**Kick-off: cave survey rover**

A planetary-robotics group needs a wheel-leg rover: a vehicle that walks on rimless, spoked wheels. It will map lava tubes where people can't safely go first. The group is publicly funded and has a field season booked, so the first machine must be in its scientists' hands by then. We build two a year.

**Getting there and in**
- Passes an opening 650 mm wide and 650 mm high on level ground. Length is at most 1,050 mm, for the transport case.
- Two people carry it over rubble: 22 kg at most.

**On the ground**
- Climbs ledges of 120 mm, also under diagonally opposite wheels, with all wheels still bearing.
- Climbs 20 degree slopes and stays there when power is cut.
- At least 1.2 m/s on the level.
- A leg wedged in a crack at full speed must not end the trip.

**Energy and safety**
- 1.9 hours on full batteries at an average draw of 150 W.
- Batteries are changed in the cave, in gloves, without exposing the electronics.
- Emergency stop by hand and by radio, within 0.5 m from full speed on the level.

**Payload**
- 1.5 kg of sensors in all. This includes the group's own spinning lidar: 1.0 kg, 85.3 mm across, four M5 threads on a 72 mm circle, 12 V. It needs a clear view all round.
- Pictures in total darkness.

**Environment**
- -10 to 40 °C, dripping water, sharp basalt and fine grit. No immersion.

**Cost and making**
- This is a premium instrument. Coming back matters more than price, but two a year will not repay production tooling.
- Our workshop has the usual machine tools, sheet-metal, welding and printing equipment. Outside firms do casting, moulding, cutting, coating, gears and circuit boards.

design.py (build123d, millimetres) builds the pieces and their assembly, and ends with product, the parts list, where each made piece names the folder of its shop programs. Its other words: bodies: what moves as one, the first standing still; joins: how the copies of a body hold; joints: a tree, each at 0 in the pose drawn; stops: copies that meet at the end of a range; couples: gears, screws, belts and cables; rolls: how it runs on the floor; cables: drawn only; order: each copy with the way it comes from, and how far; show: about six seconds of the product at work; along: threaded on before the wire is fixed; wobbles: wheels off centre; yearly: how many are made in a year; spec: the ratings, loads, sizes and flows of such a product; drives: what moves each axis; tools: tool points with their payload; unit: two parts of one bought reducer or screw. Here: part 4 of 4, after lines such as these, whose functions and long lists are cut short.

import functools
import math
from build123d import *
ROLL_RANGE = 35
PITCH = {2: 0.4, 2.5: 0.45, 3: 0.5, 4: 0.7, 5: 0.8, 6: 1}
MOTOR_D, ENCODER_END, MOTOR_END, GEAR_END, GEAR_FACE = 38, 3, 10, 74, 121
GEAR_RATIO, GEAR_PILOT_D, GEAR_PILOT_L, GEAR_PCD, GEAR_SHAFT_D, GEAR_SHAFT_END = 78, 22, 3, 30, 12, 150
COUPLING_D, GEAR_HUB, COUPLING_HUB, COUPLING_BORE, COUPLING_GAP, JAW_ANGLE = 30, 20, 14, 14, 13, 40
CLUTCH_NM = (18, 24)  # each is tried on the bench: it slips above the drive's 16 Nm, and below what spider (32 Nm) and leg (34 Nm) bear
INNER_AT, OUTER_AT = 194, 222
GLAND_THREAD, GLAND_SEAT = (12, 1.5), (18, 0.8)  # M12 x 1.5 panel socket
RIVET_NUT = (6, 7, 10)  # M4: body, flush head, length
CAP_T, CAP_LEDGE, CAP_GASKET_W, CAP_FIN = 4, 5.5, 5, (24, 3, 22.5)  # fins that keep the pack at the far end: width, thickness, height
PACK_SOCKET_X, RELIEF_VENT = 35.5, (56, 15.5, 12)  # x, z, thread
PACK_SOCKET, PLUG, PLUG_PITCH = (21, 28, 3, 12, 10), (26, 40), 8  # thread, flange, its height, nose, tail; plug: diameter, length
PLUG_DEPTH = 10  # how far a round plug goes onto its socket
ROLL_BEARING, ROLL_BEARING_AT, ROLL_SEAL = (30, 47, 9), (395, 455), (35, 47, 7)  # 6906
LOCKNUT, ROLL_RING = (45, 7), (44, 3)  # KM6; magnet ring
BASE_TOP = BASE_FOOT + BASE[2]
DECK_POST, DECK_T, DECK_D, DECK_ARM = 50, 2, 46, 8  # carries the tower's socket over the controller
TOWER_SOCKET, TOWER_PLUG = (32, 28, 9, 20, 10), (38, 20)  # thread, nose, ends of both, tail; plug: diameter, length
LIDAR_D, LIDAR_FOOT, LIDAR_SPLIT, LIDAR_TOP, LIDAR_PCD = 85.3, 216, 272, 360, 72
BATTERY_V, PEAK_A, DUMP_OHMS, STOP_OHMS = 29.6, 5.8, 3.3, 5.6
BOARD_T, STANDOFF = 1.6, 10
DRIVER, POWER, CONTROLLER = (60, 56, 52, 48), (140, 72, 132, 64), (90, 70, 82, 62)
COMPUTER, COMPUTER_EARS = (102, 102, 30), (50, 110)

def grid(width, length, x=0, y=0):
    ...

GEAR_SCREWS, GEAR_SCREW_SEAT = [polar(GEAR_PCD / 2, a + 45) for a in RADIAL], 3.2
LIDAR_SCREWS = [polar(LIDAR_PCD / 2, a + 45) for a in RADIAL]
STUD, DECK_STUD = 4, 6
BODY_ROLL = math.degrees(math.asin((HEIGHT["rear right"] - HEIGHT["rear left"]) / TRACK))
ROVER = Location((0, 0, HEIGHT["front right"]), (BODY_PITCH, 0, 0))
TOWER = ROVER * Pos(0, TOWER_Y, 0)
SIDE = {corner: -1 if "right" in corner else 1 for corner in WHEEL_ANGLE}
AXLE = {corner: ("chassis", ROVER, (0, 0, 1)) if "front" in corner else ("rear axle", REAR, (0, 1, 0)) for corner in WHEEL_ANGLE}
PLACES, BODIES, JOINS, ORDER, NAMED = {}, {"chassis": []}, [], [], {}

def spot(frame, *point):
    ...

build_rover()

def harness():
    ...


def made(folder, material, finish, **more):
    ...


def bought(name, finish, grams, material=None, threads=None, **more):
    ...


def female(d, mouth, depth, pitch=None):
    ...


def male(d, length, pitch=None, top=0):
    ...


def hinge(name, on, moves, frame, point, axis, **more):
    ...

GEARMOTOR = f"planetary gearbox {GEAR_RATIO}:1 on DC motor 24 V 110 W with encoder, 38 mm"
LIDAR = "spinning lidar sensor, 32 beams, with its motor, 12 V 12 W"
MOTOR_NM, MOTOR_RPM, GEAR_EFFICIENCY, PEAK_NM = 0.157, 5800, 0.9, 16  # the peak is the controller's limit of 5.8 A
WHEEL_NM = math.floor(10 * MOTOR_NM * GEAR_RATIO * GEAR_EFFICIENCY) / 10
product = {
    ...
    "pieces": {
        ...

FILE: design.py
        "Stop collar": made("stop_collar", "aluminium 7075-T6", "aluminium"),
        "Stop pad": made("stop_pad", "rubber NBR", "black rubber"),
        "Battery case": made("battery_case", "PA12", "#9c9e98 plastic"),
        "Battery cap": made("battery_cap", "PA12", "#9c9e98 plastic"),
        "Battery gasket": made("battery_gasket", "foam", "dark grey rubber"),
        "Battery pad": made("battery_pad", "foam", "dark grey rubber"),
        "Swelling pad": made("swelling_pad", "foam", "dark grey rubber"),
        "Battery rail": made("battery_rail", "aluminium 5052-H32", "aluminium"),
        "Tower gasket": made("tower_gasket", "foam", "dark grey rubber"),
        "Pillar": made("pillar", "aluminium 6061-T6", "aluminium"),
        "Socket deck": made("socket_deck", "aluminium 5052-H32", "aluminium"),
        "Tower base": made("tower_base", "aluminium 6061-T6", "aluminium"),
        "Tower neck": made("tower_neck", "aluminium 6061-T6", "aluminium"),
        "Lidar riser": made("lidar_riser", "aluminium 6061-T6", "aluminium"),
        "Lamp ring": made("lamp_ring", "aluminium 6061-T6", "aluminium"),
        "Camera housing": made("camera_housing", "PA12", "white plastic"),
        "Camera window": made("camera_window", "acrylic", "clear"),
        "Camera gasket": made("camera_gasket", "foam", "dark grey rubber"),
        "Battery grommet": made("battery_grommet", "rubber NBR", "black rubber"),
        "Rear grommet": made("rear_grommet", "rubber NBR", "black rubber"),
        "Lamp grommet": made("lamp_grommet", "rubber NBR", "black rubber"),
        "Camera grommet": made("camera_grommet", "rubber NBR", "black rubber"),
        "Driver board": made("driver_board", "FR4", "green plastic"),
        "Power board": made("power_board", "FR4", "green plastic"),
        "Controller board": made("controller_board", "FR4", "green plastic"),
        "Gearmotor case": bought(GEARMOTOR, "dark grey paint", 440, "steel", [female(3, (x, y, GEAR_FACE), -7) for x, y in GEAR_SCREWS]),
        "Gearmotor rotor": bought(GEARMOTOR, "copper", 90, "copper"),
        "Gearmotor output": bought(GEARMOTOR, "steel", 150, "steel"),
        "Tolerance ring": bought(f"tolerance ring BN 22x15, slips at {CLUTCH_NM[0]} to {CLUTCH_NM[1]} Nm", "stainless steel", 2.5, "stainless spring steel 301", flexible=True),
        "Coupling hub": bought("jaw coupling hub, size 14, bore 14 with keyway", "aluminium", 24, "aluminium 7075-T6",
                               [{"male": False, "d": 4, "pitch": PITCH[4], "from": [0, COUPLING_D / 2, COUPLING_HUB / 2], "to": [0, COUPLING_BORE / 2, COUPLING_HUB / 2]}]),
        "Coupling spider": bought("jaw coupling spider, size 14, 64 Shore D, 16 Nm rated, 32 Nm peak", "green plastic", 5, "TPU"),
        "Gearhead key": bought("parallel key DIN 6885 B 4x4x18", "steel", 2.3, "steel C45"),
        "Coupling key": bought("parallel key DIN 6885 B 5x5x14", "steel", 3, "steel C45"),
        "Hub key": bought("parallel key DIN 6885 A 5x5x14", "steel", 3, "steel C45"),
        "Stop key": bought("parallel key DIN 6885-3 6x4x20", "steel", 4, "steel C45"),
        "Drive sleeve": bought("dowel sleeve 4.3x6x20", "stainless steel", 2.1, "stainless steel 303"),
        "Outer bearing inner ring": {"bought": "BEARING 6002"},
        "Outer bearing outer ring": {"bought": "BEARING 6002"},
        "Inner bearing inner ring": {"bought": "BEARING 6902"},
        "Inner bearing outer ring": {"bought": "BEARING 6902"},
        "Roll bearing inner ring": bought("ball bearing 6906-2RS 30x47x9", "steel", 18, "bearing steel 100Cr6"),
        "Roll bearing outer ring": bought("ball bearing 6906-2RS 30x47x9", "steel", 31, "bearing steel 100Cr6"),
        "Shaft circlip": bought("circlip DIN 471 15x1", "blackened steel", 1, "spring steel", flexible=True),
        "Bore circlip": bought("circlip DIN 472 32x1.2", "blackened steel", 2, "spring steel", flexible=True),
        "Roll circlip": bought("circlip DIN 472 47x1.75", "blackened steel", 6, "spring steel", flexible=True),
        "Wheel seal": bought("radial shaft seal 20x32x7", "black rubber", 5, "rubber NBR"),
        "Roll seal": bought("radial shaft seal 35x47x7", "black rubber", 9, "rubber NBR"),
        "Tube O-ring": {"bought": "ORING 48x1.5"},
        "Carrier O-ring": {"bought": "ORING 35x1.5"},
        "Cover O-ring": {"bought": "ORING 40x1.5"},
        "Lidar O-ring": {"bought": "ORING 85x1.5"},
        "Neck O-ring": {"bought": "ORING 131x1.5"},
        "Wheel magnet ring": bought("encoder magnet ring 15x22x6", "dark grey plastic", 6, "steel"),
        "Wheel encoder": bought("absolute encoder read head, 14 bit, 5 V", "black plastic", 3, "PBT-GF30"),
        "Encoder socket": bought("keyed four-pole socket with adhesive base", "white plastic", 0.3, "PA6"),
        "Roll magnet ring": bought("encoder magnet ring 30x44x3", "dark grey plastic", 17, "steel"),
        "Roll encoder": bought("absolute encoder read head with bracket, 14 bit, 5 V", "black plastic", 7, "PBT-GF30"),
        "Roll locknut": bought("shaft locknut KM6 M30x1.5", "steel", 43, "steel", [female(30, (0, 0, 0), LOCKNUT[1], 1.5)]),
        "Dowel": {"bought": "ISO2338 4x10"},
        "Rivet nut": bought("rivet nut M4, flush head", "zinc steel", 1.2, "steel", [female(4, (0, 0, 0), -RIVET_NUT[2])]),
        "Cable tie": bought("cable tie 2.5x160", "black plastic", 0.4, "PA6", flexible=True),
        "Battery socket": bought("panel socket IP67, two poles of 40 A and three for signals, hole 21", "black plastic", 16, "PA6-GF30",
                                 [male(PACK_SOCKET[0], CAP_T + PACK_SOCKET[4], 1), male(PACK_SOCKET[0], PACK_SOCKET[3], 1, PACK_SOCKET[2] + PACK_SOCKET[3])]),
        "Battery socket nut": bought("panel nut M21x1", "black plastic", 1, "PA6-GF30", [female(PACK_SOCKET[0], (0, 0, 0), 4, 1)]),
        "Battery plug": bought("cable plug IP67, two poles of 40 A and three for signals", "black plastic", 22, "PA6-GF30", [female(PACK_SOCKET[0], (0, 0, 0), PLUG_DEPTH, 1)]),
        "Relief vent": bought("pressure relief vent M12x1.5 with seal, IP67, opens at 0.1 bar", "black plastic", 3, "PA6-GF30", [male(RELIEF_VENT[2], 2 * CAP_T, 1.5)]),
        "Vent nut": bought("panel nut M12x1.5", "nickel", 2, "brass", [female(RELIEF_VENT[2], (0, 0, 0), 3, 1.5)]),
        "Sense resistor": bought("metal film resistor 10 kohm 0.6 W in shrink sleeve", "black plastic", 0.3),
        "Tower socket": bought("round panel socket, 48 poles of 5 A and one coaxial, hole 32", "nickel", 28, "aluminium",
                               [male(TOWER_SOCKET[0], TOWER_SOCKET[2], 1, TOWER_SOCKET[2]), male(TOWER_SOCKET[1], TOWER_SOCKET[3] - TOWER_SOCKET[2], 1, TOWER_SOCKET[3])]),
        "Tower socket nut": bought("panel nut M32x1", "nickel", 4, "aluminium", [female(TOWER_SOCKET[0], (0, 0, 0), 5, 1)]),
        "Tower plug": bought("round keyed plug, 48 poles of 5 A and one coaxial", "nickel", 30, "aluminium", [female(TOWER_SOCKET[1], (0, 0, 0), PLUG_DEPTH, 1)]),
        "Axle socket": bought("panel socket M12, 12 poles, with leads, IP67", "nickel", 14, "brass", [male(GLAND_THREAD[0], 8, GLAND_THREAD[1]), male(GLAND_THREAD[0], 10, 1, 13)]),
        "Axle plug": bought("angled plug M12, 12 poles, IP67", "dark grey plastic", 15, "PA6-GF30", [female(GLAND_THREAD[0], (0, 0, 4), 9, 1)]),
        "Gap pad": bought("thermal gap pad 20x20x12, 3 W/mK", "grey rubber", 13, "silicone"),
        "Sealing washer": bought("sealing washer 4.2x9x1", "white plastic", 0.1, "PA6"),
        "Bonded washer": bought("bonded sealing washer M5, 10x1, stainless with NBR lip", "stainless steel", 0.4, "stainless steel 304"),
        "Battery pack": bought("lithium polymer battery pack 4S 14.8 V 10 Ah with protection board and thermistor", "blue plastic", 800),
        "Main fuse": bought("fuse 40 A 58 V in holder", "black plastic", 25, "PBT-GF30"),
        "Contactor": bought("contactor relay 50 A 48 V DC, coil 5 V", "black plastic", 40, "PBT-GF30"),
        "Brake resistor": bought(f"power resistor {DUMP_OHMS} ohm 100 W, chassis mount", "black plastic", 20, "aluminium"),

        "Computer": bought("embedded computer 12 V 30 W with heat spreader", "dark grey paint", 330, "aluminium", [female(3, (x, y, COMPUTER[2]), -6) for x, y in grid(*CONTROLLER[2:])]),
        "Standoff": bought("hexagon standoff M3x10, male-female", "brass", 2, "brass", [male(3, STUD), female(3, (0, 0, STANDOFF), -6)]),
        "Deck standoff": bought("hexagon standoff M3x50, male-female", "aluminium", 3.5, "aluminium", [male(3, DECK_STUD), female(3, (0, 0, DECK_POST), -6)]),
        "Main switch": bought("battery main switch 50 A 48 V, panel hole 19", "black plastic", 35, "PA6-GF30", [male(19, 12, 1)]),
        "Switch nut": bought("panel nut M19x1", "nickel", 3, "brass", [female(19, (0, 0, 0), 3, 1)]),
        "Stop button": bought("emergency stop button, latching, 2 A, panel hole 16", "red plastic", 25, "PA6-GF30", [male(16, 12, 1)]),
        "Button seal": bought("flat seal 16x22x1", "black rubber", 0.2, "rubber NBR"),
        "Button nut": bought("panel nut M16x1", "black plastic", 1, "PA6-GF30", [female(16, (0, 0, 0), 4, 1)]),
        "Aerial": bought("antenna 2.4 GHz with SMA bulkhead", "white plastic", 25, "ASA", [male(6.35, 10, 0.706)]),
        "Aerial nut": bought("SMA nut 1/4-36", "brass", 0.4, "brass", [female(6.35, (0, 0, 0), 2, 0.706)]),
        "Cable gland": {"bought": "GLAND M12"},
        "Gland nut": {"bought": "ISO4035 M12x1.5"},
        "Lidar base": bought(LIDAR, "aluminium", 450, "aluminium", [female(5, (x, y, LIDAR_FOOT), 10) for x, y in LIDAR_SCREWS]),
        "Lidar head": bought(LIDAR, "aluminium", 550, "aluminium"),
        "LED panel": bought("LED module 3 W on aluminium plate 25x25, two pads on its front", "#fff3dc plastic", 4, "aluminium"),
        "Lead grommet": bought("silicone wire seal 5.5x2.5 for two 1 mm leads", "white rubber", 0.1, "silicone"),
        "Lamp driver": bought("constant-current step-up converter 12 V in, two dimmable channels of 700 mA", "black plastic", 25, "PBT-GF30"),
        "Inertial unit": bought("inertial measurement unit, USB, 5 V", "orange paint", 55, "aluminium"),
        "Radio": bought("wireless module 2.4 GHz with radio stop relay, USB, 5 V", "dark grey plastic", 40, "ABS"),
        "Camera": bought("camera module 14x14 with lens, USB, 5 V", "black plastic", 5, "PC"),
        "Service socket": bought("panel socket M12x1 with cap, Ethernet", "nickel", 14, "brass", [male(12, 10, 1)]),
        "Vent plug": bought("pressure vent plug M5", "black plastic", 1, "PA6-GF30", [male(5, 4)]),
        "Locknut M3": {"bought": "ISO10511 M3", "finish": "stainless steel"},
        "Button screw M2.5x8": {"bought": "ISO7380 M2.5x8", "finish": "stainless steel"},
        "Button screw M3x6": {"bought": "ISO7380 M3x6", "finish": "stainless steel"},
        "Button screw M3x8": {"bought": "ISO7380 M3x8", "finish": "stainless steel"},
        "Button screw M3x16": {"bought": "ISO7380 M3x16", "finish": "stainless steel"},
        "Button screw M4x25": {"bought": "ISO7380 M4x25", "finish": "stainless steel"},
        "Button screw M4x30": {"bought": "ISO7380 M4x30", "finish": "blackened steel"},
        "Button screw M4x8": {"bought": "ISO7380 M4x8", "finish": "stainless steel"},
        "Button screw M5x12": {"bought": "ISO7380 M5x12", "finish": "stainless steel"},
        "Cap screw M2x8": {"bought": "ISO4762 M2x8", "finish": "stainless steel"},
        "Cap screw M2x10": {"bought": "ISO4762 M2x10", "finish": "stainless steel"},
        "Cap screw M3x10": {"bought": "ISO4762 M3x10", "finish": "stainless steel"},
        "Cap screw M3x25": {"bought": "ISO4762 M3x25", "finish": "stainless steel"},
        "Cap screw M4x12": {"bought": "ISO4762 M4x12", "finish": "stainless steel"},
        "Cap screw M5x14": {"bought": "ISO4762 M5x14", "finish": "stainless steel"},
        "Cap screw M5x35": {"bought": "ISO4762 M5x35", "finish": "stainless steel"},
        "Cap screw M5x65": {"bought": "ISO4762 M5x65", "finish": "stainless steel"},
        "Cap screw M6x25": {"bought": "ISO4762 M6x25", "finish": "stainless steel"},
        "Countersunk screw M3x6": {"bought": "ISO10642 M3x6", "finish": "stainless steel"},
        "Countersunk screw M3x8": {"bought": "ISO10642 M3x8", "finish": "stainless steel"},
        "Countersunk screw M4x10": {"bought": "ISO10642 M4x10", "finish": "stainless steel"},
        "Countersunk screw M4x12": {"bought": "ISO10642 M4x12", "finish": "stainless steel"},
        "Set screw M4x8": {"bought": "ISO4026 M4x8", "finish": "stainless steel"},
        "Tapping screw": {"bought": "TAPPING 2.9x16", "finish": "stainless steel"},
    },
    "bodies": BODIES,
    # Screws without a locknut, the roll locknut and the panel fittings go in with thread locker, which also seals the holes that pass a wall. A film of sealant lies between
    # tub and housings, spine and housing, base and neck, and under the roll cover and the LED panels. Only the wheels' end screws and the tubes' radial screws are listed with it
    "joins": JOINS,
    "joints": [
        hinge("body roll", "chassis", "rear axle", ROVER, (0, sum(ROLL_BEARING_AT) / 2, 0), (0, 1, 0), range=[round(s * ROLL_RANGE - BODY_ROLL, 1) for s in (-1, 1)], holds_by="load", lifted=True),
        *(hinge(corner, body, corner + " wheel", frame, (SIDE[corner] * OUTER_AT, 0, 0), (1, 0, 0)) for corner, (body, frame, _) in AXLE.items()),
        *(hinge(corner + " motor", body, corner + " rotor", frame, (SIDE[corner] * GEAR_END, 0, 0), (1, 0, 0)) for corner, (body, frame, _) in AXLE.items()),
        hinge("lidar", "chassis", "lidar head", TOWER, (0, 0, LIDAR_SPLIT), (0, 0, 1)),
    ],
    "stops": [{"joint": "body roll", "at": round(s * ROLL_RANGE - BODY_ROLL, 1), "between": ["Stop collar-1", f"Stop pad-{k}"]} for k, s in ((1, -1), (2, 1))],
    "couples": [{"follows": corner + " motor", "drive": corner, "ratio": GEAR_RATIO, "between": NAMED[corner][1:], "unit": True} for corner in AXLE],
    "drives": [*({"joint": corner, "by": NAMED[corner][:2], "rated": WHEEL_NM, "peak": PEAK_NM, "speed": 6 * MOTOR_RPM / GEAR_RATIO, "brake": False} for corner in AXLE),
               {"joint": "lidar", "by": ["Lidar base-1", "Lidar head-1"], "rated": 0.03, "peak": 0.08, "speed": 3600}],  # its own motor turns it at 10 Hz; the torques are estimates
    "tools": [{"on": "Tower base-1", "at": spot(TOWER, 0, 0, BASE_TOP), "payload_kg": 1.5}],
    "rolls": {"along": [0, -1, 0], "wheels": [[corner, *NAMED[corner + " wheel"]] for corner in AXLE], "wobbles": True},
    # Rails
    #   29.6 V, 40 A: two packs in series, main fuse, main switch, power board; silicone cores of 4 mm2, sealed plugs at the packs, XT60 at the board.
    #   29.6 V motor rail, 24 A peak: from the contactor through four 10 A fuses and XT30 plugs to the driver boards. A relay first charges it through
    #   47 ohm, and the controller closes the contactor only above 90 % of the battery's voltage; a rail that stays up after a stop means a welded contact.
    #   A chopper that feeds on the rail itself switches the brake resistor in at 35.1 V and out at 34.4 V: 370 W while on, 100 W steadily into the tub.
    #   Three converters share a 5 A fuse ahead of the contactor: 12 V, 5 A for the computer (2.5 A) and the lidar (1 A); 12 V, 3 A for the
    #   lamp driver (2.2 A); 5 V, 1.5 A for the controller, the encoders and the coils of the contactor (0.24 A) and of five relays (0.4 A).
    # Loads and inputs
    #   Motors: one H-bridge each, 4 A rated, limited to 5.8 A; a red and a black core of 1 mm2, the rear ones through the spine. Each bridge loses
    #   3.5 W at 4 A, through its gap pad into the tub. No holding brakes: the controller holds a wheel by its encoder. Without the RUN line each driver's relay
    #   drops and shorts its motor through 5.6 ohm: 3.7 A and 14 Nm at most. The rover stops from 1.5 m/s within 0.25 m on the level; on 20 degrees it slows to
    #   0.35 m/s. It can settle between two feet only with all its legs in step, which is to be tested; out of step it can roll on.
    #   When a leg jams, its clutch slips; the two encoders then disagree, and the controller cuts that drive.
    #   Wheel encoders: 2 mm leads to a socket of their own, beside the motor encoder's; from there the front ones go to the controller by black leads, the rear
    #   ones by the socket in the rear cover and the grey loop. Roll encoder: its own lead to the controller.
    #   Stop button and radio stop: yellow leads, in series with the RUN line, which the controller's watchdog also opens. RUN feeds the contactor's coil (blue),
    #   and on each driver the relay's coil and the bridge's enable, so that the stop works even with a welded contactor.
    #   Packs: white leads bring each one's voltage and thermistor to the controller, which calls the rover back at 20 % of the charge. The voltage leaves each box
    #   through 10 kohm, so a chafed lead draws 3.4 mA at most. Their plugs (JST PH) and the orange lamp lead's (JST XH) don't fit each other's sockets.
    #   Lidar and service socket: Ethernet to the computer. Cameras, inertial unit, radio and controller: USB. LED panels: two strings of four, every second
    #   panel on each, which the controller switches and dims. All leads to the tower pass its one plug. No fans.
    "cables": harness(),
    "order": ORDER,
    "show": [
        {"light": True, "seconds": 0.3},
        {"move": {"roll": 900, "lidar": 1080}, "seconds": 2.5, "steady": True},
        {"move": {"body roll": 20, "lidar": 1440}, "seconds": 0.8},
        {"move": {"body roll": -20, "lidar": 1800}, "seconds": 1.2},
        {"move": {"body roll": 0, "roll": 1300, "lidar": 2160}, "seconds": 1.2},
    ],
    "spec": {
        "grams": 16000, "size": [916, 563, 550], "volts": BATTERY_V, "watts": 150, "run_hours": 1.9,
        "loads": [{"joint": corner, "newton_metres": CLUTCH_NM[1]} for corner in AXLE] + [{"joint": "body roll", "newton_metres": 60}],
    },
}
